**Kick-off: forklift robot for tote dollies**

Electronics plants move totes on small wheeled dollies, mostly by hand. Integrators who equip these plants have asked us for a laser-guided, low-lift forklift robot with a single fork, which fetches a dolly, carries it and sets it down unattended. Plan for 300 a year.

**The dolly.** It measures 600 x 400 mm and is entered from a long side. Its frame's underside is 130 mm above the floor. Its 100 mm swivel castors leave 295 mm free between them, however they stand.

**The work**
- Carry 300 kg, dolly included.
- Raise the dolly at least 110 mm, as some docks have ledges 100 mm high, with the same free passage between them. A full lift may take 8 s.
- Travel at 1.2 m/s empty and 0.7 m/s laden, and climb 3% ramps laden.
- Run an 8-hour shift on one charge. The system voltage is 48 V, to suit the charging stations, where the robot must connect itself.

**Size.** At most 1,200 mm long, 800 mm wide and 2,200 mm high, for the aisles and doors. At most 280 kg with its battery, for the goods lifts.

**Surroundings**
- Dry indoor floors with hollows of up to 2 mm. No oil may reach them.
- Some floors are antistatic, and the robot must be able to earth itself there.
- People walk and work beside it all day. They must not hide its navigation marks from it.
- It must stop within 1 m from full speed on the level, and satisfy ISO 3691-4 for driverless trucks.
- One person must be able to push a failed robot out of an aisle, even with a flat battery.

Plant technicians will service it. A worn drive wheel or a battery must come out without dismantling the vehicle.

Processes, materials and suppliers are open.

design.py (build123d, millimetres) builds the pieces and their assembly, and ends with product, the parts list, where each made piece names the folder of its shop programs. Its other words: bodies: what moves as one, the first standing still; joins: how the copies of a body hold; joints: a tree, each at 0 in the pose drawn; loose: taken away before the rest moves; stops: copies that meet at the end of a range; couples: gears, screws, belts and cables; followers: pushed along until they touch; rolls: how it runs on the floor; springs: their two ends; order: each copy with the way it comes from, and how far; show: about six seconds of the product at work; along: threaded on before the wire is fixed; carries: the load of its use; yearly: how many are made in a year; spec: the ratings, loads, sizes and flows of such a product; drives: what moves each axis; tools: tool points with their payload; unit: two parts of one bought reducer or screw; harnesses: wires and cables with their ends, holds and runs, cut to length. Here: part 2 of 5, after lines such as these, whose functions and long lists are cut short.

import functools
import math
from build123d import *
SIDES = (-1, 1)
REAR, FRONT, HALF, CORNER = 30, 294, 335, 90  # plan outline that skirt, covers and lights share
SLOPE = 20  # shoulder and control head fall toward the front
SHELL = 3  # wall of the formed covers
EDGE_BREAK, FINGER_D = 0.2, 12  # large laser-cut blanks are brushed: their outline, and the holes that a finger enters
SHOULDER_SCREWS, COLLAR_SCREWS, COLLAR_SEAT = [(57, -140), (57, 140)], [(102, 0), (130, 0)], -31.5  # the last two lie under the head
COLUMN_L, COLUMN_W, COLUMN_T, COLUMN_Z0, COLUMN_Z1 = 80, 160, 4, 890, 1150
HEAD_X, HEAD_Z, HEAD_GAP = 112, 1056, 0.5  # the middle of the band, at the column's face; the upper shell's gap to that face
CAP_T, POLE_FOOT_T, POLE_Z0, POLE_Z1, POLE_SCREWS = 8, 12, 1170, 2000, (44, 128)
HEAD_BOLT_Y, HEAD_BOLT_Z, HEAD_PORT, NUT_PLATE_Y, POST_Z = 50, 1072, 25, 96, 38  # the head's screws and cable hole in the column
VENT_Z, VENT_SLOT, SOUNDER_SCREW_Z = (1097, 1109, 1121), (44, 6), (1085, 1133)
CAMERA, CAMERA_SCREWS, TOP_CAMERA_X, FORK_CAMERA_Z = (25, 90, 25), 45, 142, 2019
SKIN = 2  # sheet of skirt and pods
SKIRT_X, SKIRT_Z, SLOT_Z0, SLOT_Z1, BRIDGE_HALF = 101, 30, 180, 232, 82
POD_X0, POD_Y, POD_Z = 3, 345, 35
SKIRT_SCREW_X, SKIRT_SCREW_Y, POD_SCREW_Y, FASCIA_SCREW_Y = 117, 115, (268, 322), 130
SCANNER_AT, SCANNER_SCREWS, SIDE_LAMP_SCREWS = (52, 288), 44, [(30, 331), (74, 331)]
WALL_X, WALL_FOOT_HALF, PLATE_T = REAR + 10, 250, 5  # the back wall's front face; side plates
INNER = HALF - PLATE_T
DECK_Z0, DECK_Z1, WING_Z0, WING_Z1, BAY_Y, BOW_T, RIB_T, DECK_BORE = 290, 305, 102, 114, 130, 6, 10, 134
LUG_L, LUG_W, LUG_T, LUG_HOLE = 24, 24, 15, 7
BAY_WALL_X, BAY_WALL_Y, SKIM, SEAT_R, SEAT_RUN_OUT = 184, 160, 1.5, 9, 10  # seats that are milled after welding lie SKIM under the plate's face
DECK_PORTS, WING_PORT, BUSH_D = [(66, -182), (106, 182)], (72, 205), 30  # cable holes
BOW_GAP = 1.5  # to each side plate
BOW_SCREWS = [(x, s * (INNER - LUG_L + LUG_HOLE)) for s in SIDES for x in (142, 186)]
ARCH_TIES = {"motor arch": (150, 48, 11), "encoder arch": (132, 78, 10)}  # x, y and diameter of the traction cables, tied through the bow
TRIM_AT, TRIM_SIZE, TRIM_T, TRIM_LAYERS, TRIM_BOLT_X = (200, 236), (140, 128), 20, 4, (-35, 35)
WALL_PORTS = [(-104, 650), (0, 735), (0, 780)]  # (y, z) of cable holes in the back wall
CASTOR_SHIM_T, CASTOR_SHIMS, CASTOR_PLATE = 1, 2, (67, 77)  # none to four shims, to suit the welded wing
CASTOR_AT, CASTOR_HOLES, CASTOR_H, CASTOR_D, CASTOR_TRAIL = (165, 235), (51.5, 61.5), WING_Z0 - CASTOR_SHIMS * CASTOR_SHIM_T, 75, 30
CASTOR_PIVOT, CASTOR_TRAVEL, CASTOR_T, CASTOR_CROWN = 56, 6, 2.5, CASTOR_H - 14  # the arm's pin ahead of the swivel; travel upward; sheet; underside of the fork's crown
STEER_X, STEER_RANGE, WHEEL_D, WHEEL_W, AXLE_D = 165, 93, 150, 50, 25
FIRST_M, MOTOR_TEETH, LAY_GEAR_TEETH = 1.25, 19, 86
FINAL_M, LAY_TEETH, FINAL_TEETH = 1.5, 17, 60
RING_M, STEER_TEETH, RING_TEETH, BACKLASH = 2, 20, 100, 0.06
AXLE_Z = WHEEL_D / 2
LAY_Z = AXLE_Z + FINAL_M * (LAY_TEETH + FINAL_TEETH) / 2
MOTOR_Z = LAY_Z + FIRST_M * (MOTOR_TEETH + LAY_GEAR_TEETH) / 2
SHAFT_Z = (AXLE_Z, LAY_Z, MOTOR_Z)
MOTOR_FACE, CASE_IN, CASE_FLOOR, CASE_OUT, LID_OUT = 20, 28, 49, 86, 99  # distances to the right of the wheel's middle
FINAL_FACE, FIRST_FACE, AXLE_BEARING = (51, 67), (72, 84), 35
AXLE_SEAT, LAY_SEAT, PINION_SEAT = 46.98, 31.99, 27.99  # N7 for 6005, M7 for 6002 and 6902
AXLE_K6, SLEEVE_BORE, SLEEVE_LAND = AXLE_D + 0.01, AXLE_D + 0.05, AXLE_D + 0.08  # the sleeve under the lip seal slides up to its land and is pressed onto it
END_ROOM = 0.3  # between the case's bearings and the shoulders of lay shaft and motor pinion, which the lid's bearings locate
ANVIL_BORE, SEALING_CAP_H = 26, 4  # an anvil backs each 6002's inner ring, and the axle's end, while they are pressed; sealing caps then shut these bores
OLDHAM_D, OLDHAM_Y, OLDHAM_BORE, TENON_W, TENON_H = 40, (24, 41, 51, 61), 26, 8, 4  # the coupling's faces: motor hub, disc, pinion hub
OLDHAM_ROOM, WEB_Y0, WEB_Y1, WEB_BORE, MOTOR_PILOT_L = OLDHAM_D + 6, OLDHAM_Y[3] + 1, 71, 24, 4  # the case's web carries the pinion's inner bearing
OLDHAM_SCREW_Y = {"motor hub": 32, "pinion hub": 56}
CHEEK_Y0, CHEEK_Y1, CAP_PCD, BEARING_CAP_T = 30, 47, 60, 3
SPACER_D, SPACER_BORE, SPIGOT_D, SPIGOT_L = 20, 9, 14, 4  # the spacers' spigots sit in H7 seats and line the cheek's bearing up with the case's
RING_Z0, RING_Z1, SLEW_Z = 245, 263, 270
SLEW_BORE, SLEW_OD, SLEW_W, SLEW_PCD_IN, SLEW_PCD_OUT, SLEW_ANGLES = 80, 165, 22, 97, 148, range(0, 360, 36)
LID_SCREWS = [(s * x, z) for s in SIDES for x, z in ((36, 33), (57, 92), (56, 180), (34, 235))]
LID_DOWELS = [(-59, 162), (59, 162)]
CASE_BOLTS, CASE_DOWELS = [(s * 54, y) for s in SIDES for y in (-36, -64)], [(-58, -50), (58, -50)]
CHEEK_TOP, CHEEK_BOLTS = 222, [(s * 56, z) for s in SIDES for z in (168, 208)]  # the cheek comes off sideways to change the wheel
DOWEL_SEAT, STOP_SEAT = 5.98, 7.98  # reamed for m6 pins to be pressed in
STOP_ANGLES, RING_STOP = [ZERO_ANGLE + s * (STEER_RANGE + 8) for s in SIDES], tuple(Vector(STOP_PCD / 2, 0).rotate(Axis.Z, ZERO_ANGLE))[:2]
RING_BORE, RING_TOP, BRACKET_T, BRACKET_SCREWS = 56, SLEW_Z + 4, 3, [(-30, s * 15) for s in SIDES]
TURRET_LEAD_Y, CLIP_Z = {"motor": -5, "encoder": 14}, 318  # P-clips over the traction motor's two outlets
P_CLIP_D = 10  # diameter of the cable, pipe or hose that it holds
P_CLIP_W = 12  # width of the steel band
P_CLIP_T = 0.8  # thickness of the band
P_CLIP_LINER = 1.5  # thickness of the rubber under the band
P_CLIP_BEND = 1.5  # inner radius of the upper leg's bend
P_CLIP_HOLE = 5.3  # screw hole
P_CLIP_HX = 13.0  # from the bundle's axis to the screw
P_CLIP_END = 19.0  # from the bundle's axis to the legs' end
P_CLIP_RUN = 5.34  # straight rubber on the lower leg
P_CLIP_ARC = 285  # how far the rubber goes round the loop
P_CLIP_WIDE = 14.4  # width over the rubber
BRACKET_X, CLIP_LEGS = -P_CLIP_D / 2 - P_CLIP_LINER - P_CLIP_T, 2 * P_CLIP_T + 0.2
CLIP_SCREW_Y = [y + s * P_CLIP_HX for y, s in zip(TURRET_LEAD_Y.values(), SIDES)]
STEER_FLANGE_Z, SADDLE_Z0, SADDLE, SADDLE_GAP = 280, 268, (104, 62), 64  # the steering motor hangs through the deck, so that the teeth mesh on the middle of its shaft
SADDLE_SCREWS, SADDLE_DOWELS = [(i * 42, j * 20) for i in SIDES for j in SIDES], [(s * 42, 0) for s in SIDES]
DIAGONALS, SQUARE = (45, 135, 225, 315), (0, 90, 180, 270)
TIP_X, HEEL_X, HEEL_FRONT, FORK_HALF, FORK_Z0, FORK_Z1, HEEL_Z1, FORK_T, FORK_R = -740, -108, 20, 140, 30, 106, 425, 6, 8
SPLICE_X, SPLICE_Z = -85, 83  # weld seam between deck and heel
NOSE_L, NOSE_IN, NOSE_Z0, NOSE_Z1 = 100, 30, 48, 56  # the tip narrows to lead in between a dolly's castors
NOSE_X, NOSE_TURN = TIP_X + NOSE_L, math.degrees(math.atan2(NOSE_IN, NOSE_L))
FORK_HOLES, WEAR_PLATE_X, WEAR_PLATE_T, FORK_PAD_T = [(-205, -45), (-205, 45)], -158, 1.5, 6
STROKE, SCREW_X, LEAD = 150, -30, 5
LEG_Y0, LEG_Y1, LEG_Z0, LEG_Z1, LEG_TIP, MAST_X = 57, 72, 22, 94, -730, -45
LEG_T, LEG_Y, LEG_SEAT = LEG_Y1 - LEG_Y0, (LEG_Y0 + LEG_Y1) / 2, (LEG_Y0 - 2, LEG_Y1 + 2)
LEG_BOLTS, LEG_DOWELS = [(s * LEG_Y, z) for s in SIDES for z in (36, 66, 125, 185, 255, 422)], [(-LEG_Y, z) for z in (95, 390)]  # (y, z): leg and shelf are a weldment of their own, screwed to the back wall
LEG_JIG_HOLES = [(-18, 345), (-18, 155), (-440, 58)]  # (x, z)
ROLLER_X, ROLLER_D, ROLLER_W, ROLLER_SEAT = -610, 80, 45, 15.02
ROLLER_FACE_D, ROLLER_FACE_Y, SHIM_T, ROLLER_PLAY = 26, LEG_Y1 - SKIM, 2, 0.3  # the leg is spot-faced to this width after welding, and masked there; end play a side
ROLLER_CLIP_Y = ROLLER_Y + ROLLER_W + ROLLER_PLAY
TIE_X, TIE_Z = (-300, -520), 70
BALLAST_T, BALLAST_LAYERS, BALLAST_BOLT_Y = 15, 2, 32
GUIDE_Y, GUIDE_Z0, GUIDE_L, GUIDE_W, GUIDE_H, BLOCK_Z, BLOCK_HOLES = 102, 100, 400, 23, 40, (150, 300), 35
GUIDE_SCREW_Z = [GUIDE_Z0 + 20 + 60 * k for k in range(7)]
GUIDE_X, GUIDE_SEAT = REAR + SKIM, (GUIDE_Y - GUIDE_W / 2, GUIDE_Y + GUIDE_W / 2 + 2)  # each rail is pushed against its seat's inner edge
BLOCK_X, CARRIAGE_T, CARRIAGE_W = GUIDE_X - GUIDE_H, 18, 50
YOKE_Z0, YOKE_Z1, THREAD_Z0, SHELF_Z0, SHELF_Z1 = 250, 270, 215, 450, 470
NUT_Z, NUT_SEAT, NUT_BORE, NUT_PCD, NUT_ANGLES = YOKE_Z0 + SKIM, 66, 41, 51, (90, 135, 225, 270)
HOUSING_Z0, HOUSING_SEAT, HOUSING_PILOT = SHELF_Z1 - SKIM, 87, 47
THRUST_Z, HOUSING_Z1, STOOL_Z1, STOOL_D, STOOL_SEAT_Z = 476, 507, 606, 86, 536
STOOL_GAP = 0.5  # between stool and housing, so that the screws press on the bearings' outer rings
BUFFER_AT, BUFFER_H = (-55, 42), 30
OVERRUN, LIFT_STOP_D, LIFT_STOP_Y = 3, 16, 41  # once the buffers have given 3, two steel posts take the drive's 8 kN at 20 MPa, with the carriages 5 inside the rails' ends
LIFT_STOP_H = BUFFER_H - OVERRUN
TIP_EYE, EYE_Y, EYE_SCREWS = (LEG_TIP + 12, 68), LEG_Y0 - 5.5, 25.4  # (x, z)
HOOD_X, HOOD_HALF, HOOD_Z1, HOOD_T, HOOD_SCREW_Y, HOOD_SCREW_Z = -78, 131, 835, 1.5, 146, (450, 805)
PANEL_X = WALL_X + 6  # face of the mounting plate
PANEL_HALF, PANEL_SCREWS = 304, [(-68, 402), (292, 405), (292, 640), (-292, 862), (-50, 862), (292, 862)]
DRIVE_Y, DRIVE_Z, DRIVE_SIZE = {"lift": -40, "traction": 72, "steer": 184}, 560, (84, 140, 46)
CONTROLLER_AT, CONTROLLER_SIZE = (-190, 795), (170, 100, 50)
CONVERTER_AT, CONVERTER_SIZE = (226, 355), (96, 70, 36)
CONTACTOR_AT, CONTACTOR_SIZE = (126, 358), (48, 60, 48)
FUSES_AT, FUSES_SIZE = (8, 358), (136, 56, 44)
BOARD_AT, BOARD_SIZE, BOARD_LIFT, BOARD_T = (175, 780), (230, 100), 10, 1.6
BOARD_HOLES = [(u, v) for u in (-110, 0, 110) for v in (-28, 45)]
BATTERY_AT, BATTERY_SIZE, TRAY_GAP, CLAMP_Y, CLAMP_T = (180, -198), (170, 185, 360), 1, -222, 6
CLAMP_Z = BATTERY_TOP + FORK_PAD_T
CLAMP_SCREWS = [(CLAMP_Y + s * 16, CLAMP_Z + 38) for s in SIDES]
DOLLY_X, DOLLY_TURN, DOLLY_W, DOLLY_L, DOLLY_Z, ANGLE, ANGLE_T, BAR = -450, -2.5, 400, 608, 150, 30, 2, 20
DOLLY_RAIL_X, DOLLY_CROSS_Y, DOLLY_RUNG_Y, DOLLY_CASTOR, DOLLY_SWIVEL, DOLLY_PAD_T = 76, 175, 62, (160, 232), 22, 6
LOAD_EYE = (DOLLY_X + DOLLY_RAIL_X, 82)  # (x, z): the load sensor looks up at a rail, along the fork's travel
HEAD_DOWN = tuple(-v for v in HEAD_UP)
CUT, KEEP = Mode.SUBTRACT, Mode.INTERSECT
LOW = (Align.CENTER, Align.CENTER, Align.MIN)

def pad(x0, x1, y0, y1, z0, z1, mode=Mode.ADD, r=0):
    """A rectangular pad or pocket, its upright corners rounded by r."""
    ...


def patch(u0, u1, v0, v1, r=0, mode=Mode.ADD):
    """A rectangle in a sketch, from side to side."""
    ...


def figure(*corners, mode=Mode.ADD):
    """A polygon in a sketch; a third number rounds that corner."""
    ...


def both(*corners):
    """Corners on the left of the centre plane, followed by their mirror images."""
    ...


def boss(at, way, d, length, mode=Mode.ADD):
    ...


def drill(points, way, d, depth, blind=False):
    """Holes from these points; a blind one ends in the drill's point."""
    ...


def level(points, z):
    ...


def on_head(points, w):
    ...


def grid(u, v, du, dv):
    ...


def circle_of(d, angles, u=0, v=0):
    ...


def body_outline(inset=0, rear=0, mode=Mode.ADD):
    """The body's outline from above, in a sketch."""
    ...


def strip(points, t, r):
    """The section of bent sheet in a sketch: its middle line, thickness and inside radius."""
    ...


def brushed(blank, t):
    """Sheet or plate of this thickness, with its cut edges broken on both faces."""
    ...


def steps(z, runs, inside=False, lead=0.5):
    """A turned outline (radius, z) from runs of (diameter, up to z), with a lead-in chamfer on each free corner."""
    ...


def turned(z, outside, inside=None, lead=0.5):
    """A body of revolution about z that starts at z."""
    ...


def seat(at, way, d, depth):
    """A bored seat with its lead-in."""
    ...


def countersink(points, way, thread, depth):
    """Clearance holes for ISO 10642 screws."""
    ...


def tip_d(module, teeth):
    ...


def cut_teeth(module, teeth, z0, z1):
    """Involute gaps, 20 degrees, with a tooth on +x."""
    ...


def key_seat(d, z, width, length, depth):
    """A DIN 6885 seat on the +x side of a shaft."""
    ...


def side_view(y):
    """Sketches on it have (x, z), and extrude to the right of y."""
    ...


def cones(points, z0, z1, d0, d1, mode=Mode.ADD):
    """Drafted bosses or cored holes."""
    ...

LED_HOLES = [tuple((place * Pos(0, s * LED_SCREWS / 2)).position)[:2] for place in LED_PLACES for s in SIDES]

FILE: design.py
def make_wing():
    t, x0, x1, y1 = WING_Z1 - WING_Z0, POD_X0 + SKIN, FRONT - SKIN, HALF - SKIN - 0.5
    with BuildPart() as wing:
        with BuildSketch():
            figure((WALL_X, BAY_Y), (215, BAY_Y), (262, 98), (x1, 98), (x1, y1, CORNER - SKIN), (SKIRT_X + 2, y1), (SKIRT_X + 2, POD_Y - 16), (SKIRT_X - 12, POD_Y - 16),
                   (SKIRT_X - 12, POD_Y - 3), (x0, POD_Y - 3, 4), (x0, WALL_FOOT_HALF), (WALL_X, WALL_FOOT_HALF))
        extrude(amount=t / 2, both=True)
        for d, places in ((8, grid(*CASTOR_AT, *CASTOR_HOLES)), (4.5, grid(*SCANNER_AT, SCANNER_SCREWS, SCANNER_SCREWS) + SIDE_LAMP_SCREWS), (BUSH_D, [WING_PORT])):
            drill(level(places, -t / 2), "+z", d, t)
        drill([(x1, SKIRT_SCREW_Y, 0)], "-x", 5, 15, blind=True)
        drill([(x0, y, 0) for y in POD_SCREW_Y], "+x", 5, 15, blind=True)
    return wing.part


def make_bow():  # carries the lights, the front camera and the traction cables
    with BuildPart() as bow:
        with BuildSketch():
            body_outline(PLATE_T + BOW_GAP, 128)
            body_outline(50, mode=CUT)
            patch(118, FRONT - 30, 28, 98, 8)
        extrude(amount=-BOW_T)
        drill(level(BOW_SCREWS, 0), "-z", 7, BOW_T)
        drill(level([(x, y + s * 7) for x, y, _ in ARCH_TIES.values() for s in SIDES], 0), "-z", 6, BOW_T)
        drill(level(LED_HOLES, 0), "-z", 3, BOW_T)
        drill([(FRONT - PLATE_T - 8, s * CAMERA_SCREWS / 2, 0) for s in SIDES], "-z", 3.4, BOW_T)
    return bow.part


def make_lug():
    with BuildPart() as lug:
        pad(-LUG_HOLE, LUG_L - LUG_HOLE, -LUG_W / 2, LUG_W / 2, -LUG_T, 0)
        drill([(0, 0, 0)], "-z", 5, LUG_T)
    return lug.part


def make_column():
    with BuildPart() as column:
        with BuildSketch(Plane.XY.offset(COLUMN_Z0)):
            RectangleRounded(COLUMN_L, COLUMN_W, 2 * COLUMN_T)
            RectangleRounded(COLUMN_L - 2 * COLUMN_T, COLUMN_W - 2 * COLUMN_T, COLUMN_T, mode=CUT)
        extrude(amount=COLUMN_Z1 - COLUMN_Z0)
        with BuildSketch(side_view(COLUMN_T - COLUMN_W / 2)):  # sound slots, sloping like the head
            with Locations(*[(0, z) for z in VENT_Z]):
                SlotOverall(*VENT_SLOT, rotation=-SLOPE)
        extrude(amount=COLUMN_T, mode=CUT)
        drill([(0, -COLUMN_W / 2, z) for z in SOUNDER_SCREW_Z], "+y", 3.4, COLUMN_T)
        drill([(COLUMN_L / 2, s * HEAD_BOLT_Y, HEAD_BOLT_Z) for s in SIDES], "-x", 6.6, COLUMN_T)
        drill([(-COLUMN_L / 2, s * HEAD_BOLT_Y, HEAD_BOLT_Z) for s in SIDES], "+x", 12, COLUMN_T)  # for the driver
        drill([(COLUMN_L / 2, 0, HEAD_BOLT_Z)], "-x", HEAD_PORT + 7, COLUMN_T)  # passes the head's plug; the tub's smaller hole keeps the wires off this edge
    return column.part


def make_column_cap():
    with BuildPart() as cap:
        with BuildSketch():
            RectangleRounded(COLUMN_L, COLUMN_W, 2 * COLUMN_T)
            RectangleRounded(58, 100, 8, mode=CUT)
        extrude(amount=CAP_T)
        drill(level(grid(0, 0, *POLE_SCREWS), 0), "+z", 8, CAP_T)
    return cap.part


def make_neck_arm():
    seat_ends = [(x, z) for x, _, z in on_head([(92, 0), (140, 0)], COLLAR_SEAT - SHELL)]
    with BuildPart() as arm:
        with BuildSketch(Plane.XZ):
            figure((HEAD_X, 910), (HEAD_X, 960), (175, 960, 10), *seat_ends, (220, 942, 10))
        extrude(amount=RIB_T / 2, both=True)
        drill(on_head(COLLAR_SCREWS, COLLAR_SEAT - SHELL), HEAD_DOWN, 5, 15, blind=True)
    return arm.part


TIP_EYE_SCREWS = [(TIP_EYE[0], TIP_EYE[1] + s * EYE_SCREWS / 2) for s in SIDES]
LOAD_EYE_SCREWS = [(LOAD_EYE[0] + s * EYE_SCREWS / 2, LOAD_EYE[1]) for s in SIDES]


def leg_blank():
    back = GUIDE_X + 2  # milled off after welding
    with BuildPart() as blank:
        with BuildSketch(Plane.XZ):
            figure((back, LEG_Z0), (LEG_TIP + 60, LEG_Z0), (LEG_TIP, 44, 8), (LEG_TIP, LEG_Z1, 8), (MAST_X, LEG_Z1, 30), (MAST_X, SHELF_Z0), (back, SHELF_Z0))
        extrude(amount=LEG_T / 2, both=True)
    return blank.part


def leg_plate(side, sensor_screws):
    outside, inward = side * LEG_T / 2, (0, -side, 0)
    with BuildPart() as leg:
        add(brushed(leg_blank(), LEG_T))
        split(bisect_by=Plane.YZ.offset(GUIDE_X), keep=Keep.BOTTOM)
        for d, depth in ((ROLLER_SEAT, LEG_T), (ROLLER_FACE_D, SKIM)):
            drill([(ROLLER_X, outside, ROLLER_D / 2)], inward, d, depth)
        for d, places in ((3.4, sensor_screws), (9, LEG_JIG_HOLES)):
            drill([(x, outside, z) for x, z in places], inward, d, LEG_T)
        for d, depth, places in ((8, 22, LEG_BOLTS), (DOWEL_SEAT, 14, LEG_DOWELS)):
            for z in (z for y, z in places if y * side > 0):
                drill([(GUIDE_X, 0, z)], "-x", d, depth, blind=True)
    return leg.part


def make_right_leg_plate():
    return leg_plate(-1, TIP_EYE_SCREWS)


def make_left_leg_plate():
    return leg_plate(1, TIP_EYE_SCREWS + LOAD_EYE_SCREWS)


def make_leg_tie():
    with BuildPart() as tie:
        pad(-45, 45, -LEG_Y0, LEG_Y0, -RIB_T, 0)
        drill([(0, 0, 0)], "-z", 6, RIB_T)
        drill([(0, s * BALLAST_BOLT_Y, 0) for s in SIDES], "-z", 8, RIB_T)
    return tie.part


def make_shelf():
    t, back = SHELF_Z1 - SHELF_Z0, REAR - SCREW_X - 2  # stands clear of the back wall
    with BuildPart() as shelf:
        with BuildSketch():
            figure(*both((back, LEG_Y1), (-45, LEG_Y1, 12)))
            patch(back - 25, back + 10, -56, -29, 6, CUT)  # cable way
        extrude(amount=t)
        drill([(0, 0, t)], "-z", HOUSING_SEAT, SKIM)
        seat((0, 0, t - SKIM), "-z", HOUSING_PILOT, t)
        drill(level(circle_of(70, SQUARE) + [(BUFFER_AT[0] - SCREW_X, s * BUFFER_AT[1]) for s in SIDES], 0), "+z", 6, t)
    return shelf.part


def make_battery_tray():
    halves = [size / 2 + TRAY_GAP + SKIN / 2 for size in BATTERY_SIZE[:2]]
    with BuildPart() as tray:
        for plane, half, other in zip((Plane.XZ, Plane.YZ), halves, halves[::-1]):
            with BuildSketch(plane):
                strip([(-half, 18), (-half, SKIN / 2), (half, SKIN / 2), (half, 18)], SKIN, SKIN)
            extrude(amount=other - 8, both=True)
    return tray.part


def make_battery_clamp():  # pressed down on the battery, then tightened in its slots
    mid = CLAMP_T / 2
    with BuildPart() as clamp:
        with BuildSketch(Plane.XZ):
            strip([(mid, 54), (mid, mid), (126, mid)], CLAMP_T, 8)
        extrude(amount=30, both=True)
        with BuildSketch(Plane.YZ):
            with Locations(*[(y - CLAMP_Y, z - CLAMP_Z) for y, z in CLAMP_SCREWS]):
                SlotCenterToCenter(5, 6.6, rotation=90)
        extrude(amount=CLAMP_T, mode=CUT)
    return clamp.part


def ballast_blank():
    with BuildPart() as ballast:
        pad(ROLLER_X + 30, HEEL_X, 3 - LEG_Y0, LEG_Y0 - 3, 0, BALLAST_T, r=8)
        countersink([(x, s * BALLAST_BOLT_Y, 0) for x in TIE_X for s in SIDES], "+z", 8, BALLAST_T)
        drill([(x, 0, 0) for x in TIE_X], "+z", 16, BALLAST_T)  # clears the buffers' studs
    return ballast.part


def make_ballast():  # hangs in the leg and keeps the load rollers down when the empty robot brakes
    return brushed(ballast_blank(), BALLAST_T)


def make_trim_weight():  # stands opposite the battery, so that both load rollers carry alike
    with BuildPart() as weight:
        with BuildSketch():
            RectangleRounded(*TRIM_SIZE, 25)
        extrude(amount=TRIM_T)
        drill([(x, 0, 0) for x in TRIM_BOLT_X], "+z", 9, TRIM_T)
    return weight.part


def make_castor_shim():
    with BuildPart() as shim:
        with BuildSketch():
            RectangleRounded(*CASTOR_PLATE, 6)
            with Locations(*grid(0, 0, *CASTOR_HOLES)):
                Circle(4.5, mode=CUT)
        extrude(amount=CASTOR_SHIM_T)
    return shim.part


def make_scanner_roof():  # keeps hands out of the drive bay
    with BuildPart() as roof:
        pad(WALL_X, SKIRT_X + 4, WALL_FOOT_HALF - 8, INNER, -PLATE_T / 2, PLATE_T / 2)
    return roof.part


def unit_screws(at, size):
    """The screws in the two side flanges of a unit on the mounting plate: two if it is low, else four."""
    return grid(*at, size[0] + 12, size[1] - 20) if size[1] > 80 else [(at[0] + s * (size[0] / 2 + 6), at[1]) for s in SIDES]


PANEL_UNITS = [*(((y, DRIVE_Z), DRIVE_SIZE) for y in DRIVE_Y.values()), (CONTROLLER_AT, CONTROLLER_SIZE), (CONVERTER_AT, CONVERTER_SIZE), (CONTACTOR_AT, CONTACTOR_SIZE), (FUSES_AT, FUSES_SIZE)]
UNIT_SCREWS = [p for unit in PANEL_UNITS for p in unit_screws(*unit)]
BOARD_POSTS = [(BOARD_AT[0] + u, BOARD_AT[1] + v) for u, v in BOARD_HOLES]


def make_mounting_plate():  # spreads the drives' heat into the back wall
    t = PANEL_X - WALL_X
    with BuildPart() as plate:
        with BuildSketch(Plane.YZ):
            figure((-100, 464, 8), (-80, 444, 8), (-80, 313, 8), (PANEL_HALF, 313, 8), (PANEL_HALF, 874, 8), (-PANEL_HALF, 874, 8), (-PANEL_HALF, 672, 8), (-80, 672, 8), (-80, 626, 8), (-100, 626, 8))
            patch(-22, 22, WALL_PORTS[1][1] - 22, WALL_PORTS[2][1] + 22, 20, CUT)
        extrude(amount=t)
        for d, places in ((6.6, PANEL_SCREWS + CLAMP_SCREWS), (4, UNIT_SCREWS), (3, BOARD_POSTS), (16, [(y, z) for y, z in LEG_BOLTS if z > DECK_Z1])):
            drill([(0, y, z) for y, z in places], "+x", d, t)
    return plate.part


# ======== Fork weldment ========

FORK_IN = FORK_HALF - FORK_T
BLOCK_SCREWS = [p for s in SIDES for z in BLOCK_Z for p in grid(s * GUIDE_Y, z, BLOCK_HOLES, BLOCK_HOLES)]


def fork_deck_blank():
    y, z = FORK_HALF - FORK_T / 2, FORK_Z1 - FORK_T / 2
    with BuildPart() as deck:
        with BuildSketch(Plane.YZ.offset(TIP_X)):
            strip([(-y, FORK_Z0), (-y, z), (y, z), (y, FORK_Z0)], FORK_T, FORK_R)
        extrude(amount=HEEL_FRONT - TIP_X)
        pad(SPLICE_X, HEEL_FRONT, -FORK_HALF, FORK_HALF, SPLICE_Z, FORK_Z1, CUT)  # the flanges run on under the heel
        with BuildSketch(Plane.XZ):
            figure((TIP_X, FORK_Z0), (-420, FORK_Z0), (NOSE_X, NOSE_Z0), (TIP_X, NOSE_Z1))
        extrude(amount=FORK_HALF, both=True, mode=CUT)
        with BuildSketch():  # only a tongue of the top runs on between the nose plates
            patch(TIP_X, NOSE_X, -FORK_HALF, FORK_HALF)
            figure(*both((NOSE_X, FORK_IN - 9), (NOSE_X - 9 * NOSE_L / NOSE_IN, FORK_IN - 9), (TIP_X, FORK_IN - NOSE_IN)), mode=CUT)
        extrude(amount=FORK_Z1, mode=CUT)
        drill(level(FORK_HOLES, FORK_Z1), "-z", 35, FORK_T)
        drill([(LOAD_EYE[0], EYE_Y, FORK_Z1)], "-z", 22, FORK_T)  # the load sensor's view
    return deck.part


def make_fork_deck():
    return brushed(fork_deck_blank(), FORK_T)


def make_nose_plate():
    length = math.hypot(NOSE_L, NOSE_IN) - 2
    with BuildPart() as plate:
        with BuildSketch(Plane.XZ):
            figure((0, NOSE_Z0), (0, FORK_Z1 - 10), (-30, FORK_Z1), (-length, FORK_Z1, 4), (-length, NOSE_Z1, 12))
        extrude(amount=FORK_T / 2, both=True)
    return plate.part


def fork_heel_blank():
    with BuildPart() as heel:
        with BuildSketch(Plane.XY.offset(SPLICE_Z)):
            strip(both((HEEL_FRONT, FORK_HALF - FORK_T / 2), (HEEL_X + FORK_T / 2, FORK_HALF - FORK_T / 2)), FORK_T, FORK_R)
        extrude(amount=HEEL_Z1 - SPLICE_Z)
        pad(HEEL_X, SPLICE_X, -FORK_HALF, FORK_HALF, SPLICE_Z, FORK_Z1, CUT)
        drill([(HEEL_X, y, z) for y, z in BLOCK_SCREWS], "+x", 11, FORK_T)  # for the driver
    return heel.part


def make_fork_heel():
    with BuildPart() as heel:
        add(brushed(fork_heel_blank(), FORK_T))
        chamfer([rim.edge() for rim in heel.faces().sort_by(Axis.X)[0].inner_wires()], EDGE_BREAK)
    return heel.part


def make_heel_cap():
    with BuildPart() as cap:
        with BuildSketch():
            figure(*both((HOOD_X - 4, FORK_IN), (HEEL_X + FORK_T, FORK_IN, FORK_R + 1)))
        extrude(amount=-FORK_T)
    return cap.part


def heel_outline(*middle):
    """In a sketch: a plate across the heel that backs both carriage plates, with these corners between them."""
    back = BLOCK_X - CARRIAGE_T
    figure(*both(*middle, (back, LEG_Y1 + 4), (back, FORK_IN), (HEEL_X + FORK_T, FORK_IN, FORK_R + 1)))


def yoke_blank():
    with BuildPart() as blank:
        with BuildSketch():
            heel_outline((8, LEG_Y0 - 3), (MAST_X - 4, LEG_Y0 - 3, 4), (MAST_X - 4, LEG_Y1 + 4, 4))
            patch(SCREW_X, 10, -13.5, 13.5, mode=CUT)  # passes the screw when the fork goes on
        extrude(amount=YOKE_Z1 - YOKE_Z0)
    return blank.part


def make_yoke():
    t = YOKE_Z1 - YOKE_Z0
    with BuildPart() as yoke:
        add(yoke_blank())
        drill([(SCREW_X, 0, 0)], "+z", NUT_BORE, t)  # DIN 69051 nut, 25 x 5; it finds its place with the fork raised, and is then tightened from below
        drill([(SCREW_X, 0, 0)], "+z", NUT_SEAT, SKIM)
        drill(level(circle_of(NUT_PCD, NUT_ANGLES, SCREW_X), 0), "+z", 6, t)
    return yoke.part


def make_lift_stop():  # stands on the yoke beside the screw, and meets the shelf
    with BuildPart() as post:
        Cylinder(LIFT_STOP_D / 2, LIFT_STOP_H, align=LOW)
    return post.part


def make_carriage_plate():
    with BuildPart() as plate:
        pad(-CARRIAGE_T, 0, -CARRIAGE_W / 2, CARRIAGE_W / 2, BLOCK_Z[0] - 30, BLOCK_Z[1] + 30)
        drill([(0, y - GUIDE_Y, z) for y, z in BLOCK_SCREWS if y > 0], "-x", 6.6, CARRIAGE_T)
    return plate.part


def make_heel_rib():  # takes the lower carriages' thrust
    with BuildPart() as rib:
        with BuildSketch():
            heel_outline((SCREW_X - 48, LEG_Y1 + 4, 20))
        extrude(amount=RIB_T / 2, both=True)
    return rib.part


def wear_plate_blank():
    with BuildPart() as plate:
        pad(WEAR_PLATE_X, HEEL_X - 7, -124, 124, 0, WEAR_PLATE_T, r=4)
    return plate.part


def make_wear_plate():
    return brushed(wear_plate_blank(), WEAR_PLATE_T)


def make_fork_pad():
    with BuildPart() as rubber:
        pad(-35, 35, -20, 20, 0, FORK_PAD_T, r=6)
    return rubber.part


# ======== Lift ========

def make_thrust_housing():
    h = HOUSING_Z1 - HOUSING_Z0
    with BuildPart() as housing:
        turned(-4, [(HOUSING_PILOT - 0.05, 0), (STOOL_D, h)], [(40, THRUST_Z - HOUSING_Z0), (47, h)])  # two 7204
        drill(level(circle_of(70, SQUARE), 0), "+z", 7, h)
    return housing.part


def make_motor_stool():
    h = STOOL_Z1 - HOUSING_Z1
    with BuildPart() as stool:
        turned(-3, [(46.97, STOOL_GAP), (STOOL_D, h)], [(42, h - 12), (50, h)])  # the spigot clamps the outer rings; on top a 60 planetary flange
        drill(level(circle_of(70, SQUARE), h), "-z", 7, h)
        drill(level(circle_of(70, SQUARE), h), "-z", 11, STOOL_Z1 - STOOL_SEAT_Z)
        drill(level(circle_of(70, DIAGONALS), h), "-z", 5, 18, blind=True)
    return stool.part


def sleeve(bore, d, length, lead=0.3):
    with BuildPart() as ring:
        turned(0, [(d, length)], [(bore, length)], lead)
    return ring.part


def make_thrust_spacer():
    return sleeve(20.1, 28, 10)


def make_roller_axle():
    end = ROLLER_CLIP_Y
    with BuildPart() as axle:
        turned(-end - 4, [(15, -end - 1.1), (14.3, -end), (15, end), (14.3, end + 1.1), (15, end + 4)])  # DIN 471 grooves
    return axle.part


# ======== Steered drive: shafts and gears lie along their own z, which points to the robot's right ========

def case_outline():
    figure((68, RING_Z0), (-68, RING_Z0), (-68, 85, 30), (-40, 21, 14), (40, 21, 14), (68, 85, 30))

def make_gear_case():
    with BuildPart() as case:
        with BuildSketch(side_view(-MOTOR_FACE)):
            case_outline()
        extrude(amount=CASE_OUT - MOTOR_FACE)
        pad(-70, 70, -CASE_IN, 0, 0, WHEEL_D + 5, CUT)  # clears the wheel
        for floor, rooms in ((WEB_Y1, ((LAY_Z, tip_d(FIRST_M, LAY_GEAR_TEETH) + 4), (MOTOR_Z, 44))), (CASE_FLOOR, ((AXLE_Z, tip_d(FINAL_M, FINAL_TEETH) + 4), (LAY_Z, 70)))):  # gear room
            with BuildSketch(side_view(-floor)):
                for z, d in rooms:
                    with Locations((0, z)):
                        Circle(d / 2)
            extrude(amount=CASE_OUT - floor, mode=CUT)
        seat((0, -CASE_FLOOR, AXLE_Z), "+y", AXLE_SEAT, CASE_FLOOR)  # 6005 and lip seal
        seat((0, -CASE_IN, AXLE_Z), "-y", AXLE_SEAT, 1)
        seat((0, -CASE_FLOOR, LAY_Z), "+y", LAY_SEAT, 9 + END_ROOM)  # 6002
        seat((0, -CASE_IN, LAY_Z), "-y", ANVIL_BORE, CASE_FLOOR - CASE_IN)
        seat((0, -MOTOR_FACE, MOTOR_Z), "-y", 70, MOTOR_PILOT_L)  # pilot of an 80 servo flange
        drill([(0, -MOTOR_FACE, MOTOR_Z)], "-y", OLDHAM_ROOM, WEB_Y0 - MOTOR_FACE)
        drill([(0, -WEB_Y1, MOTOR_Z)], "+y", WEB_BORE, WEB_Y1 - WEB_Y0)
        seat((0, -WEB_Y1, MOTOR_Z), "+y", PINION_SEAT, 7 + END_ROOM)  # 6902
        drill([(0, -OLDHAM_SCREW_Y["pinion hub"], RING_Z0)], "-z", 9, RING_Z0 - MOTOR_Z)  # for the driver; the ring gear closes it
        drill([(x, -MOTOR_FACE, z) for x, z in circle_of(90, DIAGONALS, 0, MOTOR_Z)], "-y", 5, 18, blind=True)
        drill([(x, -MOTOR_FACE, z) for x, z in CHEEK_BOLTS], "-y", 8, 29, blind=True)
        for x, z in CHEEK_BOLTS:
            seat((x, -MOTOR_FACE, z), "-y", SPIGOT_D, SPIGOT_L + 1)
        drill([(x, -CASE_OUT, z) for x, z in LID_SCREWS], "+y", 5, 18, blind=True)
        drill([(x, -CASE_OUT, z) for x, z in LID_DOWELS], "+y", DOWEL_SEAT, 12, blind=True)
        drill(level(CASE_BOLTS, RING_Z0), "-z", 8, 24, blind=True)
        drill(level(CASE_DOWELS, RING_Z0), "-z", DOWEL_SEAT, 12, blind=True)
    return case.part


def make_gear_lid():  # bedded on liquid gasket; the gears run in grease
    t = LID_OUT - CASE_OUT
    with BuildPart() as lid:
        with BuildSketch(side_view(-CASE_OUT)):
            case_outline()
            patch(-70, 70, RING_Z0 - 1, RING_Z0, mode=CUT)
        extrude(amount=t)
        for z in (LAY_Z, MOTOR_Z):
            seat((0, -CASE_OUT, z), "-y", LAY_SEAT, 9)  # 6002
        for z in SHAFT_Z:
            seat((0, -LID_OUT, z), "+y", ANVIL_BORE, t)
        drill([(x, -LID_OUT, z) for x, z in LID_SCREWS], "+y", 5.5, t)
        drill([(x, -LID_OUT, z) for x, z in LID_SCREWS], "+y", 10, 5.5)
        drill([(x, -LID_OUT, z) for x, z in LID_DOWELS], "+y", 6.03, t)
    return lid.part


def make_cheek():
    with BuildPart() as cheek:
        with BuildSketch(side_view(CHEEK_Y1)):
            figure((69, CHEEK_TOP, 8), (43, CHEEK_TOP, 8), (43, 155, 12), (-43, 155, 12), (-43, CHEEK_TOP, 8), (-69, CHEEK_TOP, 8), (-69, 130, 30), (-32, 37, 22), (32, 37, 22), (69, 130, 30))
        extrude(amount=CHEEK_Y1 - CHEEK_Y0)
        seat((0, CHEEK_Y1, AXLE_Z), "-y", AXLE_SEAT, 12)  # 6005, which locates the axle
        drill([(0, CHEEK_Y1, AXLE_Z)], "-y", 41, CHEEK_Y1 - CHEEK_Y0)
        drill([(x, CHEEK_Y1, z) for x, z in circle_of(CAP_PCD, DIAGONALS, 0, AXLE_Z)], "-y", 4, CHEEK_Y1 - CHEEK_Y0)
        drill([(x, CHEEK_Y1, z) for x, z in CHEEK_BOLTS], "-y", SPACER_BORE, CHEEK_Y1 - CHEEK_Y0)
        for x, z in CHEEK_BOLTS:
            seat((x, CHEEK_Y0, z), "+y", SPIGOT_D, SPIGOT_L + 1)
    return cheek.part


def make_cheek_spacer():
    length, spigot = MOTOR_FACE + CHEEK_Y0, SPIGOT_D - 0.03
    with BuildPart() as spacer:
        turned(-SPIGOT_L, [(spigot, 0), (SPACER_D, length), (spigot, length + SPIGOT_L)])
        drill([(0, 0, -SPIGOT_L)], "+z", SPACER_BORE, length + 2 * SPIGOT_L)
    return spacer.part


def make_bearing_cap():
    with BuildPart() as cap:
        Cylinder(36, BEARING_CAP_T, align=LOW)
        drill([(0, 0, 0)], "+z", 41, BEARING_CAP_T)
        drill(level(circle_of(CAP_PCD, DIAGONALS), 0), "+z", 4.5, BEARING_CAP_T)
    return cap.part


AXLE_KEYS, LAY_KEY = [(0, 32), (FINAL_FACE[0] + 12, 32)], (FIRST_FACE[0] + 7, 13)  # seats: middle, length; the final gear's runs out of the axle's end


def make_drive_axle():
    left, right, d = -AXLE_BEARING - 12, FINAL_FACE[1], AXLE_K6
    with BuildPart() as axle:
        turned(left - 4, [(d, left - 1.3), (23.9, left), (d, right), (23.9, right + 1.3), (d, right + 4)])  # DIN 471 grooves
        with BuildSketch(Plane.XZ):  # the seal sleeve's land, with a ramp at each end
            z0, z1 = WHEEL_W / 2, AXLE_BEARING
            figure((0, z0), (d / 2, z0), (SLEEVE_LAND / 2, z0 + 1), (SLEEVE_LAND / 2, z1 - 1), (d / 2, z1), (0, z1))
        revolve(axis=Axis.Z)
        for z, length in AXLE_KEYS:
            key_seat(AXLE_D, z, 8, length, 4)
        cones([(0, 0)], right + 0.5, right + 4, 0, 4, CUT)  # centre hole
    return axle.part


def make_axle_sleeve():
    return sleeve(SLEEVE_BORE, 30, AXLE_BEARING - WHEEL_W / 2)


def make_gear_spacer():  # faced to suit, so that both circlips just enter
    return sleeve(AXLE_D + 0.1, 31, FINAL_FACE[0] - AXLE_BEARING - 12)


def make_final_gear():
    with BuildPart() as gear:
        turned(FINAL_FACE[0], [(tip_d(FINAL_M, FINAL_TEETH), FINAL_FACE[1])], [(AXLE_D + 0.02, FINAL_FACE[1])])
        cut_teeth(FINAL_M, FINAL_TEETH, *FINAL_FACE)
        pad(0, AXLE_D / 2 + 3.3, -4, 4, *FINAL_FACE, CUT)  # DIN 6885 keyway
    return gear.part


LAY_D = 15.01  # k6
LAY_FACE = (FINAL_FACE[0] - 0.5, FINAL_FACE[1] + 1)
MOTOR_PINION_FACE = (FIRST_FACE[0], FIRST_FACE[1] + 1)


def make_lay_shaft():
    with BuildPart() as shaft:
        turned(CASE_FLOOR - 9, [(LAY_D, CASE_FLOOR), (19, LAY_FACE[0]), (tip_d(FINAL_M, LAY_TEETH), LAY_FACE[1]), (21, FIRST_FACE[0]), (LAY_D, CASE_OUT + 9)])
        cut_teeth(FINAL_M, LAY_TEETH, *LAY_FACE)
        key_seat(15, LAY_KEY[0], 5, LAY_KEY[1], 3)
    return shaft.part


def make_lay_gear():
    with BuildPart() as gear:
        turned(FIRST_FACE[0], [(tip_d(FIRST_M, LAY_GEAR_TEETH), FIRST_FACE[1])], [(15.02, FIRST_FACE[1])])
        cut_teeth(FIRST_M, LAY_GEAR_TEETH, *FIRST_FACE)
        pad(0, 9.8, -2.5, 2.5, *FIRST_FACE, CUT)  # DIN 6885 keyway
    return gear.part


PINION_STUB_D, PINION_JOURNAL, PINION_KEY = 11.98, (WEB_Y1 - 7, WEB_Y1), (OLDHAM_Y[2] + 4, 4, 15, 2.5)  # the key's seat (middle, width, length, depth) runs out of the stub's end


def make_motor_pinion():  # runs in two bearings of its own; the Oldham coupling takes the 0.2 by which the motor's shaft may stand off its axis
    outside = [(PINION_STUB_D, PINION_JOURNAL[0]), (LAY_D, PINION_JOURNAL[1]), (18.5, MOTOR_PINION_FACE[0]), (tip_d(FIRST_M, MOTOR_TEETH), MOTOR_PINION_FACE[1]), (19, CASE_OUT), (LAY_D, CASE_OUT + 9)]
    with BuildPart() as pinion:
        turned(OLDHAM_Y[2], outside, lead=0.3)
        cut_teeth(FIRST_M, MOTOR_TEETH, *MOTOR_PINION_FACE)
        key_seat(12, *PINION_KEY)
    return pinion.part


def make_ring_gear():
    face, top, spigot = RING_Z1 - RING_Z0, SLEW_Z - RING_Z0, RING_TOP - RING_Z0
    with BuildPart() as gear:
        turned(0, [(tip_d(RING_M, RING_TEETH), face), (114, top), (SLEW_BORE - 0.04, spigot)], [(RING_BORE, spigot)])
        cut_teeth(RING_M, RING_TEETH, 0, face)
        drill(level(circle_of(SLEW_PCD_IN, SLEW_ANGLES), top), "-z", 5, 15, blind=True)
        drill(level(CASE_BOLTS, face), "-z", 9, face)
        drill(level(CASE_BOLTS, face), "-z", 14, 8.5)
        drill(level(CASE_DOWELS, face), "-z", 6.03, face)
        drill([(*RING_STOP, face)], "-z", STOP_SEAT, face)
        drill(level(BRACKET_SCREWS, spigot), "-z", 4, 13, blind=True)
    return gear.part


def make_steering_saddle():
    h, (x, y) = DECK_Z0 - SADDLE_Z0, (size / 2 for size in SADDLE)
    with BuildPart() as saddle:
        pad(-x, x, -y, y, -h, 0, r=4)
        pad(-SADDLE_GAP / 2, SADDLE_GAP / 2, -y, y, STEER_FLANGE_Z - DECK_Z0, 0, CUT)
        seat((0, 0, STEER_FLANGE_Z - DECK_Z0), "-z", 50, h)  # pilot of a 60 planetary flange
        drill(level(circle_of(70, DIAGONALS), 0), "-z", 5, h)
        drill(level(SADDLE_SCREWS, 0), "-z", 6, h)
        drill(level(SADDLE_DOWELS, 0), "-z", DOWEL_SEAT, 14, blind=True)
    return saddle.part


STEER_HUB = STEER_FLANGE_Z - 5 - RING_Z0  # against the shaft's shoulder
STEER_SET_Z = STEER_HUB - 5.5
STEER_NOSE, END_WASHER_D, END_WASHER_T = -3.5, 24, 3  # the hub ends 0.5 past the shaft, so that the end screw clamps it against the shoulder


def make_steering_pinion():
    face = RING_Z1 - RING_Z0 + 1
    with BuildPart() as pinion:
        turned(STEER_NOSE, [(END_WASHER_D + 2, 0.5), (tip_d(RING_M, STEER_TEETH), face), (30, STEER_HUB)], [(14, STEER_HUB)])  # 14 reducer shaft
        cut_teeth(RING_M, STEER_TEETH, 0, face)
        pad(0, 9.3, -2.5, 2.5, STEER_NOSE, STEER_HUB, CUT)  # DIN 6885 keyway
        drill([(-15, 0, STEER_SET_Z)], "+x", 5, 10)
    return pinion.part


def make_end_washer():
    with BuildPart() as washer:
        Cylinder(END_WASHER_D / 2, END_WASHER_T, align=LOW)
        drill([(0, 0, 0)], "+z", 5.5, END_WASHER_T)
    return washer.part


def make_cable_bracket():  # turns with the ring gear and holds the motor's leads above the deck
    mid = BRACKET_T / 2
    with BuildPart() as bracket:
        with BuildSketch(Plane.XZ):
            strip([(-SLEW_BORE / 2, RING_TOP + mid), (BRACKET_X - mid, RING_TOP + mid), (BRACKET_X - mid, CLIP_Z + 8)], BRACKET_T, BRACKET_T)
        extrude(amount=34, both=True)
        boss((0, 0, RING_TOP), "+z", SLEW_BORE - 2, CLIP_Z, KEEP)
        drill(level(BRACKET_SCREWS, RING_TOP), "+z", 4.5, BRACKET_T)
        drill([(BRACKET_X, y, CLIP_Z) for y in CLIP_SCREW_Y], "-x", 5, BRACKET_T)
    return bracket.part


# ======== Standard parts ========

CAP_HEADS = {3: (5.5, 2.5), 4: (7, 3), 5: (8.5, 4), 6: (10, 5), 8: (13, 6)}  # head, key
BUTTON_HEADS = {3: (5.7, 2), 4: (7.6, 2.5), 5: (9.5, 3), 6: (10.5, 4)}
BEARINGS = {"6002": (15, 32, 9, 20.4), "6005": (25, 47, 12, 32), "6202": (15, 35, 11, 21.4), "6902": (15, 28, 7, 19.5), "7204": (20, 47, 14, 30)}  # bore, outside, width, inner ring


def make_fastener(code):
    """A screw or pin by its standard's name; the shank points to -z, a dowel to +z."""
    standard, size = code.split()
    d, length = map(float, size.lstrip("M").split("x"))
    tip = [(0, -length), (0.39 * d, -length), (d / 2, 0.11 * d - length)]
    key, top = 0, 0
    if standard == "ISO4762":
        (head, key), top = CAP_HEADS[d], d
        half = [*tip, (d / 2, 0), (head / 2, 0), (head / 2, 0.9 * d), (0.45 * head, top), (0, top)]
    elif standard == "ISO7380":
        (head, key), top = BUTTON_HEADS[d], 0.55 * d
        half = [*tip, (d / 2, 0), (head / 2, 0), (head / 2, 0.15 * top), (0.45 * head, 0.4 * top), (0.34 * head, 0.75 * top), (0.2 * head + 0.2, top), (0, top)]
    elif standard == "ISO10642":
        key, half = 5, [*tip, (d / 2, -0.62 * d), (1.12 * d, 0), (0, 0)]
    elif standard == "ISO4026":
        key, half = d / 2, [*tip, (d / 2, 0), (0, 0)]
    elif standard == "TAPPING":
        half = [(0, -length), (0.1 * d, -length), (d / 2, 0.8 * d - length), (d / 2, 0), (0.95 * d, 0), (0.95 * d, 0.48 * d), (0.62 * d, 0.83 * d), (0, 0.83 * d)]
    else:
        half = [(0, 0), *steps(0, [(d, length)]), (0, length)]
    with BuildPart() as fastener:
        with BuildSketch(Plane.XZ):
            figure(*half)
        revolve(axis=Axis.Z)
        if key:
            with BuildSketch(Plane.XY.offset(top)):
                RegularPolygon(key / 2, 6, major_radius=False)
            extrude(amount=-0.6 * key, mode=CUT)
    return fastener.part


def hexagon(flats, z0, z1):
    with BuildSketch(Plane.XY.offset(z0)) as outline:
        RegularPolygon(flats / 2, 6, major_radius=False)
    extrude(outline.sketch, z1 - z0)


def make_nut(d, flats, height):
    with BuildPart() as nut:
        hexagon(flats, 0, height)
        drill([(0, 0, 0)], "+z", d, height)
    return nut.part


def make_clinch_nut():
    with BuildPart() as nut:
        Cylinder(4.35, 2, align=LOW)
        boss((0, 0, 0), "-z", 6.4, 0.9)
        drill([(0, 0, 2)], "-z", 5, 3)
    return nut.part


def make_standoff():
    with BuildPart() as post:
        hexagon(5.5, 0, BOARD_LIFT)
        boss((0, 0, 0), "-z", 3, 5)
        drill([(0, 0, BOARD_LIFT)], "-z", 3, 7)
    return post.part


def make_inner_ring(size):
    bore, _, width, shoulder = BEARINGS[size]
    return sleeve(bore, shoulder, width)


def make_outer_ring(size):
    _, d, width, shoulder = BEARINGS[size]
    return sleeve(shoulder + 0.1, d, width)


def make_circlip(groove, d, t):
    with BuildPart() as clip:
        with BuildSketch():
            Circle(d / 2)
            patch(groove / 2 - 1, d / 2 + 1.2, -4.5, 4.5, 1.5)
            Circle(groove / 2, mode=CUT)
            patch(0, d, -0.8, 0.8, mode=CUT)
            with Locations(*[(d / 2 - 0.8, s * 2.7) for s in SIDES]):
                Circle(0.85, mode=CUT)
        extrude(amount=t)
    return clip.part


def make_key(width, height, length):
    with BuildPart() as key:
        with BuildSketch(Plane.YZ):
            SlotOverall(length, width, rotation=90)
        extrude(amount=height)
    return key.part


def make_square_key(width, height, length):
    with BuildPart() as key:
        pad(0, height, -width / 2, width / 2, -length / 2, length / 2)
    return key.part


def make_lip_seal():
    with BuildPart() as seal:
        with BuildSketch(Plane.XZ):
            figure((16, 0), (23.5, 0), (23.5, 7), (22, 7), (22, 1.5), (17.5, 1.5), (17.5, 6), (16, 6), (15, 4.5))
        revolve(axis=Axis.Z)
    return seal.part


def make_sealing_cap():
    with BuildPart() as cap:
        turned(-SEALING_CAP_H, [(ANVIL_BORE + 0.2, 0)], [(ANVIL_BORE - 3, -1.2), (0, 0)])
    return cap.part


def make_cable_bush(hole):
    with BuildPart() as bush:
        turned(-10, [(hole + 0.6, 0), (hole + 4, 2)], [(hole - 4, 2)])
    return bush.part


def make_tie_mount():
    with BuildPart() as mount:
        pad(-9.5, 9.5, -9.5, 9.5, 0, 1.5, r=2)
        pad(-5, 5, -4, 4, 0, 5)
        pad(-2.7, 2.7, -5, 5, 1.5, 3.5, CUT)
    return mount.part


def make_p_clip_band():
    r, b = P_CLIP_D / 2 + P_CLIP_LINER + P_CLIP_T / 2, P_CLIP_BEND + P_CLIP_T / 2  # to the middle of the band: the loop, the upper leg's bend
    zl, zu = r + P_CLIP_T / 2, 1.5 * P_CLIP_T + 0.2
    fall = math.asin((zl - zu - b) / (r + b))
    xb = (r + b) * math.cos(fall)
    deg = math.degrees(fall)
    with BuildPart() as band:
        with BuildLine(Plane.XZ) as path:
            Line((P_CLIP_END, P_CLIP_T / 2), (0, P_CLIP_T / 2))
            CenterArc((0, zl), r, -90, -270 - deg)
            CenterArc((xb, zu + b), b, 180 - deg, 90 + deg)
            Line((xb, zu), (P_CLIP_END, zu))
        with BuildSketch(Plane(origin=(P_CLIP_END, 0, P_CLIP_T / 2), x_dir=(0, 1, 0), z_dir=(-1, 0, 0))):
            Rectangle(P_CLIP_W, P_CLIP_T)
        sweep(path=path.line)
        with Locations((P_CLIP_HX, 0)):
            Cylinder(P_CLIP_HOLE / 2, 10, mode=Mode.SUBTRACT)
        fillet(band.edges().filter_by(Axis.Z).group_by(Axis.X)[-1], 0.4 * P_CLIP_W)  # the legs' rounded ends
    return band.part


def make_p_clip_liner():
    r = P_CLIP_D / 2 + P_CLIP_LINER  # the band's inside
    zl = r + P_CLIP_T
    with BuildPart() as liner:
        with BuildSketch(Plane.YZ) as channel:  # a channel that grips the band's edges
            with Locations((0, (P_CLIP_T + P_CLIP_LINER - 0.8) / 2)):
                Rectangle(P_CLIP_WIDE, P_CLIP_T + P_CLIP_LINER + 0.8)
            with Locations((0, P_CLIP_T / 2)):
                Rectangle(P_CLIP_W + 0.1, P_CLIP_T + 0.1, mode=Mode.SUBTRACT)
            with Locations((0, -0.5)):
                Rectangle(P_CLIP_W - 4, 1.2, mode=Mode.SUBTRACT)
        extrude(amount=P_CLIP_RUN)
        revolve(channel.sketch, axis=Axis((0, 0, zl), (0, 1, 0)), revolution_arc=P_CLIP_ARC)
        split(bisect_by=Plane.XY)  # the screw presses the lips flat on the face below
    return liner.part


def make_buffer():
    with BuildPart() as buffer:
        turned(-18, [(6, 0), (20, BUFFER_H)])
    return buffer.part


# ======== Bought drive parts ========

def make_wheel_hub():
    with BuildPart() as hub:
        turned(-WHEEL_W / 2, [(WHEEL_D - 24, WHEEL_W / 2)], [(AXLE_D + 0.02, WHEEL_W / 2)])
        for z in (-WHEEL_W / 2, 6):
            with BuildSketch(Plane.XY.offset(z)):
                Circle(WHEEL_D / 2 - 20)
                Circle(24, mode=CUT)
            extrude(amount=WHEEL_W / 2 - 6, mode=CUT)
        pad(0, AXLE_D / 2 + 3.3, -4, 4, -WHEEL_W, WHEEL_W, CUT)
    return hub.part


def make_wheel_tread():
    with BuildPart() as tread:
        Cylinder(WHEEL_D / 2, WHEEL_W)
        fillet(tread.edges().filter_by(GeomType.CIRCLE), 4)
        Cylinder(WHEEL_D / 2 - 12, WHEEL_W, mode=CUT)
    return tread.part


def make_load_roller():
    with BuildPart() as roller:
        turned(0, [(ROLLER_D, ROLLER_W)], [(34.98, 11), (30, ROLLER_W - 11), (34.98, ROLLER_W)], 1)  # N7, for 6202
    return roller.part


def servo_frame(side, pcd, z0, z1):
    """A servo's square body, its corners scalloped for the flange screws."""
    pad(-side / 2, side / 2, -side / 2, side / 2, z0, z1, r=side / 4)
    drill(level(circle_of(pcd, DIAGONALS), z0), "+z", 12, z1 - z0)


MOTOR_LEADS = (-10, 10)


def make_traction_motor():
    with BuildPart() as motor:
        servo_frame(80, 90, -78, -8)
        turned(-114, [(84, -78)])  # brake
        drill(level(circle_of(90, DIAGONALS), -114), "+z", 12, 36)
        turned(-136, [(58, -114)], lead=3)  # both encoders
        pad(-40, 40, -40, 40, -8, 0, r=5)
        turned(-1, [(69.97, 3)])
        drill(level(circle_of(90, DIAGONALS), 0), "-z", 5.5, 8)
        drill([(0, 0, 3)], "-z", 20.1, 120)
        drill([(0, 0, -16)], "-z", 43, 56)
        for y in TURRET_LEAD_Y.values():
            boss((38, 0, -MOTOR_FACE - y), "+x", 14, 8)
    return motor.part


def make_traction_rotor():
    with BuildPart() as rotor:
        turned(-116.9, [(20, -71.9), (42, -16.1), (20, 3), (18.98, 30)])
        with BuildSketch(Plane.YZ.offset(6)):  # its key
            with Locations((0, 17)):
                SlotOverall(22, 5.96, rotation=90)
        extrude(amount=6)
    return rotor.part


def oldham_hub(z0, z1, bore, key_w, key_to, screw_z, tenon_z, turn):
    with BuildPart() as hub:
        turned(z0, [(OLDHAM_D, z1)], [(bore, z1)])
        with BuildSketch(Plane.XY.offset(tenon_z)):
            Rectangle(OLDHAM_D - 2, TENON_W, rotation=turn)
            Circle(OLDHAM_BORE / 2, mode=CUT)
        extrude(amount=TENON_H)
        pad(0, key_to, -key_w / 2, key_w / 2, z0, z1, CUT)  # DIN 6885 keyway
        drill([(OLDHAM_D / 2, 0, screw_z)], "-x", 5, (OLDHAM_D - bore) / 2)
    return hub.part


def make_motor_hub():
    return oldham_hub(*OLDHAM_Y[:2], 19, 6, 12.3, OLDHAM_SCREW_Y["motor hub"], OLDHAM_Y[1], 90)


def make_pinion_hub():
    return oldham_hub(*OLDHAM_Y[2:], 12, 4.02, 7.8, OLDHAM_SCREW_Y["pinion hub"], OLDHAM_Y[2] - TENON_H, 0)


def make_oldham_disc():
    z0, z1 = OLDHAM_Y[1:3]
    with BuildPart() as disc:
        turned(z0 + 0.05, [(OLDHAM_D, z1 - 0.05)], [(OLDHAM_BORE, z1 - 0.05)])
        for z, turn in ((z0, 90), (z1, 0)):
            with BuildSketch(Plane.XY.offset(z)):
                Rectangle(OLDHAM_D + 2, TENON_W + 0.02, rotation=turn)
            extrude(amount=TENON_H + 0.2, both=True, mode=CUT)
    return disc.part


def gearmotor(length):
    """A 60 servo on a planetary reducer; the shaft leaves downward."""
    pad(-31, 31, -31, 31, 0, 8, r=4)
    turned(-3, [(49.97, 1), (58, 62)])
    servo_frame(62, 70, 56, 74)
    servo_frame(60, 70, 74, length - 20)
    turned(length - 24, [(54, length)], lead=3)
    drill(level(circle_of(70, DIAGONALS), 0), "+z", 5.5, 8)
    drill([(0, 0, -3)], "+z", 17.1, 30)
    drill([(0, 0, 20)], "+z", 41, 14)


STEER_MOTOR_L = 165


def make_steering_motor():
    with BuildPart() as motor:
        gearmotor(STEER_MOTOR_L)
        for v in MOTOR_LEADS:
            boss((0, v, STEER_MOTOR_L), "+z", 13, 6)
    return motor.part


def make_lift_motor():
    with BuildPart() as motor:
        gearmotor(210)
        for _, z in WALL_PORTS[1:]:
            boss((28, 0, z - STOOL_Z1), "+x", 13, 8)
    return motor.part


def make_reducer_output():
    with BuildPart() as shaft:
        turned(-38, [(13.98, -5), (17, 20.1), (40, 33.9)])
        drill([(0, 0, -38)], "+z", 5, 14, blind=True)  # DIN 332 D centre hole, M5
        with BuildSketch(Plane.YZ.offset(4)):  # its key, DIN 6885 A 5 x 5 x 25: h9, which bears on the flanks of the hub's JS9 keyway
            with Locations((0, -22)):
                SlotOverall(25, 5, rotation=90)
        extrude(amount=5)
    return shaft.part


def slew_ring(edge, face, way):
    with BuildSketch(Plane.XZ) as half:
        figure((edge, 0), (face, 0), (face, 6), (face + way, SLEW_W / 2), (face, SLEW_W - 6), (face, SLEW_W), (edge, SLEW_W))
    revolve(half.sketch, Axis.Z)


def make_slew_outer():
    with BuildPart() as ring:
        slew_ring(SLEW_OD / 2, 62.05, 4)
        drill(level(circle_of(SLEW_PCD_OUT, SLEW_ANGLES), 0), "+z", 5, SLEW_W)
    return ring.part


def make_slew_inner():
    with BuildPart() as ring:
        slew_ring(SLEW_BORE / 2, 61.95, 4)
        drill(level(circle_of(SLEW_PCD_IN, SLEW_ANGLES), SLEW_W), "-z", 5.5, SLEW_W)
        drill(level(circle_of(SLEW_PCD_IN, SLEW_ANGLES), SLEW_W), "-z", 9.5, 5.5)
    return ring.part


THREAD_L = THRUST_Z - THREAD_Z0


def make_ball_screw():
    with BuildPart() as screw:  # z = 0 is the shoulder under the thrust bearings; it hangs in tension, its lower end free
        turned(-THREAD_L, [(25, 0), (20, 53), (17, 78)])
        key_seat(17, 68, 5, 16, 3)
    return screw.part


def make_ball_nut():
    with BuildPart() as nut:
        turned(-10, [(62, 0), (40, 41)], [(25.4, 41)])
        pad(-24, 24, -40, 40, -10, 41, KEEP)
        drill(level(circle_of(NUT_PCD, (45, *NUT_ANGLES, 315)), 0), "-z", 6.6, 10)
    return nut.part


def make_lock_nut():
    with BuildPart() as nut:
        turned(0, [(32, 10)], [(20, 10)])
        with PolarLocations(16, 4):
            Box(4, 4, 10, align=LOW, mode=CUT)
    return nut.part


def make_coupling():
    with BuildPart() as coupling:
        turned(0, [(40, 20), (37, 31), (40, 55)], [(17, 20), (10, 31), (14, 55)])
        pad(0, 10.8, -2.5, 2.5, 0, 20, CUT)
        pad(0, 9.3, -2.5, 2.5, 31, 55, CUT)
        drill([(-20, 0, 10)], "+x", 5, 13)
    return coupling.part


def guide_section(play):
    half = GUIDE_W / 2 + play
    figure(*both((-play, half), (10, half), (13, half - 3.2), (15, half - 3.2), (17.5, half), (22 + play, half)))


def make_guide_rail():
    with BuildPart() as rail:  # stands along z, its seat on x = 0
        with BuildSketch():
            guide_section(0)
        extrude(amount=GUIDE_L)
        drill([(22, 0, z - GUIDE_Z0) for z in GUIDE_SCREW_Z], "-x", 7, 22)
        drill([(22, 0, z - GUIDE_Z0) for z in GUIDE_SCREW_Z], "-x", 11, 9)
    return rail.part


def make_guide_carriage():
    with BuildPart() as block:
        pad(5.5, GUIDE_H, -24, 24, -29, 29)
        pad(6, GUIDE_H - 1, -23, 23, -42, 42)
        with BuildSketch():
            guide_section(0.05)
        extrude(amount=42, both=True, mode=CUT)
        drill([(GUIDE_H, y, z) for y, z in grid(0, 0, BLOCK_HOLES, BLOCK_HOLES)], "-x", 6, 10)
    return block.part


def castor_fork(top, axle, trail, wide, crown):
    with BuildPart() as fork:
        with BuildSketch(Plane.YZ):
            strip([(-wide / 2, axle - 15), (-wide / 2, top - 1.25), (wide / 2, top - 1.25), (wide / 2, axle - 15)], 2.5, 3)
        extrude(amount=60, both=True)
        with BuildSketch(Plane.XZ):
            figure((crown / 2, top), (-crown / 2, top), (-crown / 2, top - 10), (-trail - 13, axle - 11, 8), (-trail + 11, axle - 11, 8), (crown / 2, top - 10))
        extrude(amount=wide, both=True, mode=KEEP)
        boss((-trail, -wide / 2, axle), "+y", 8, wide)
        for s in SIDES:
            boss((-trail, s * wide / 2, axle), (0, s, 0), 13, 6)
    return fork.part


def castor_wheel(d, wide, hub):
    with BuildPart() as wheel:
        Cylinder(d / 2, wide, rotation=(90, 0, 0))
        fillet(wheel.edges().filter_by(GeomType.CIRCLE), wide / 5)
        for s in SIDES:
            drill([(0, s * wide / 2, 0)], (0, -s, 0), 0.7 * d, wide / 4)
        Cylinder(10, hub, rotation=(90, 0, 0))
        Cylinder(4.1, hub, rotation=(90, 0, 0), mode=CUT)
    return wheel.part


DOLLY_WHEEL_D, DOLLY_TRAIL = 100, 34
DOLLY_DROP = DOLLY_WHEEL_D / 2 + DOLLY_PAD_T - DOLLY_Z


def make_castor_plate():
    with BuildPart() as plate:
        with BuildSketch():
            RectangleRounded(*CASTOR_PLATE, 6)
        extrude(amount=-CASTOR_T)
        turned(-17, [(16, -14.1), (10, -11.4), (46, -1)])  # ball race and king pin
        drill(level(grid(0, 0, *CASTOR_HOLES), 0), "-z", 8.5, 2.5)
    return plate.part
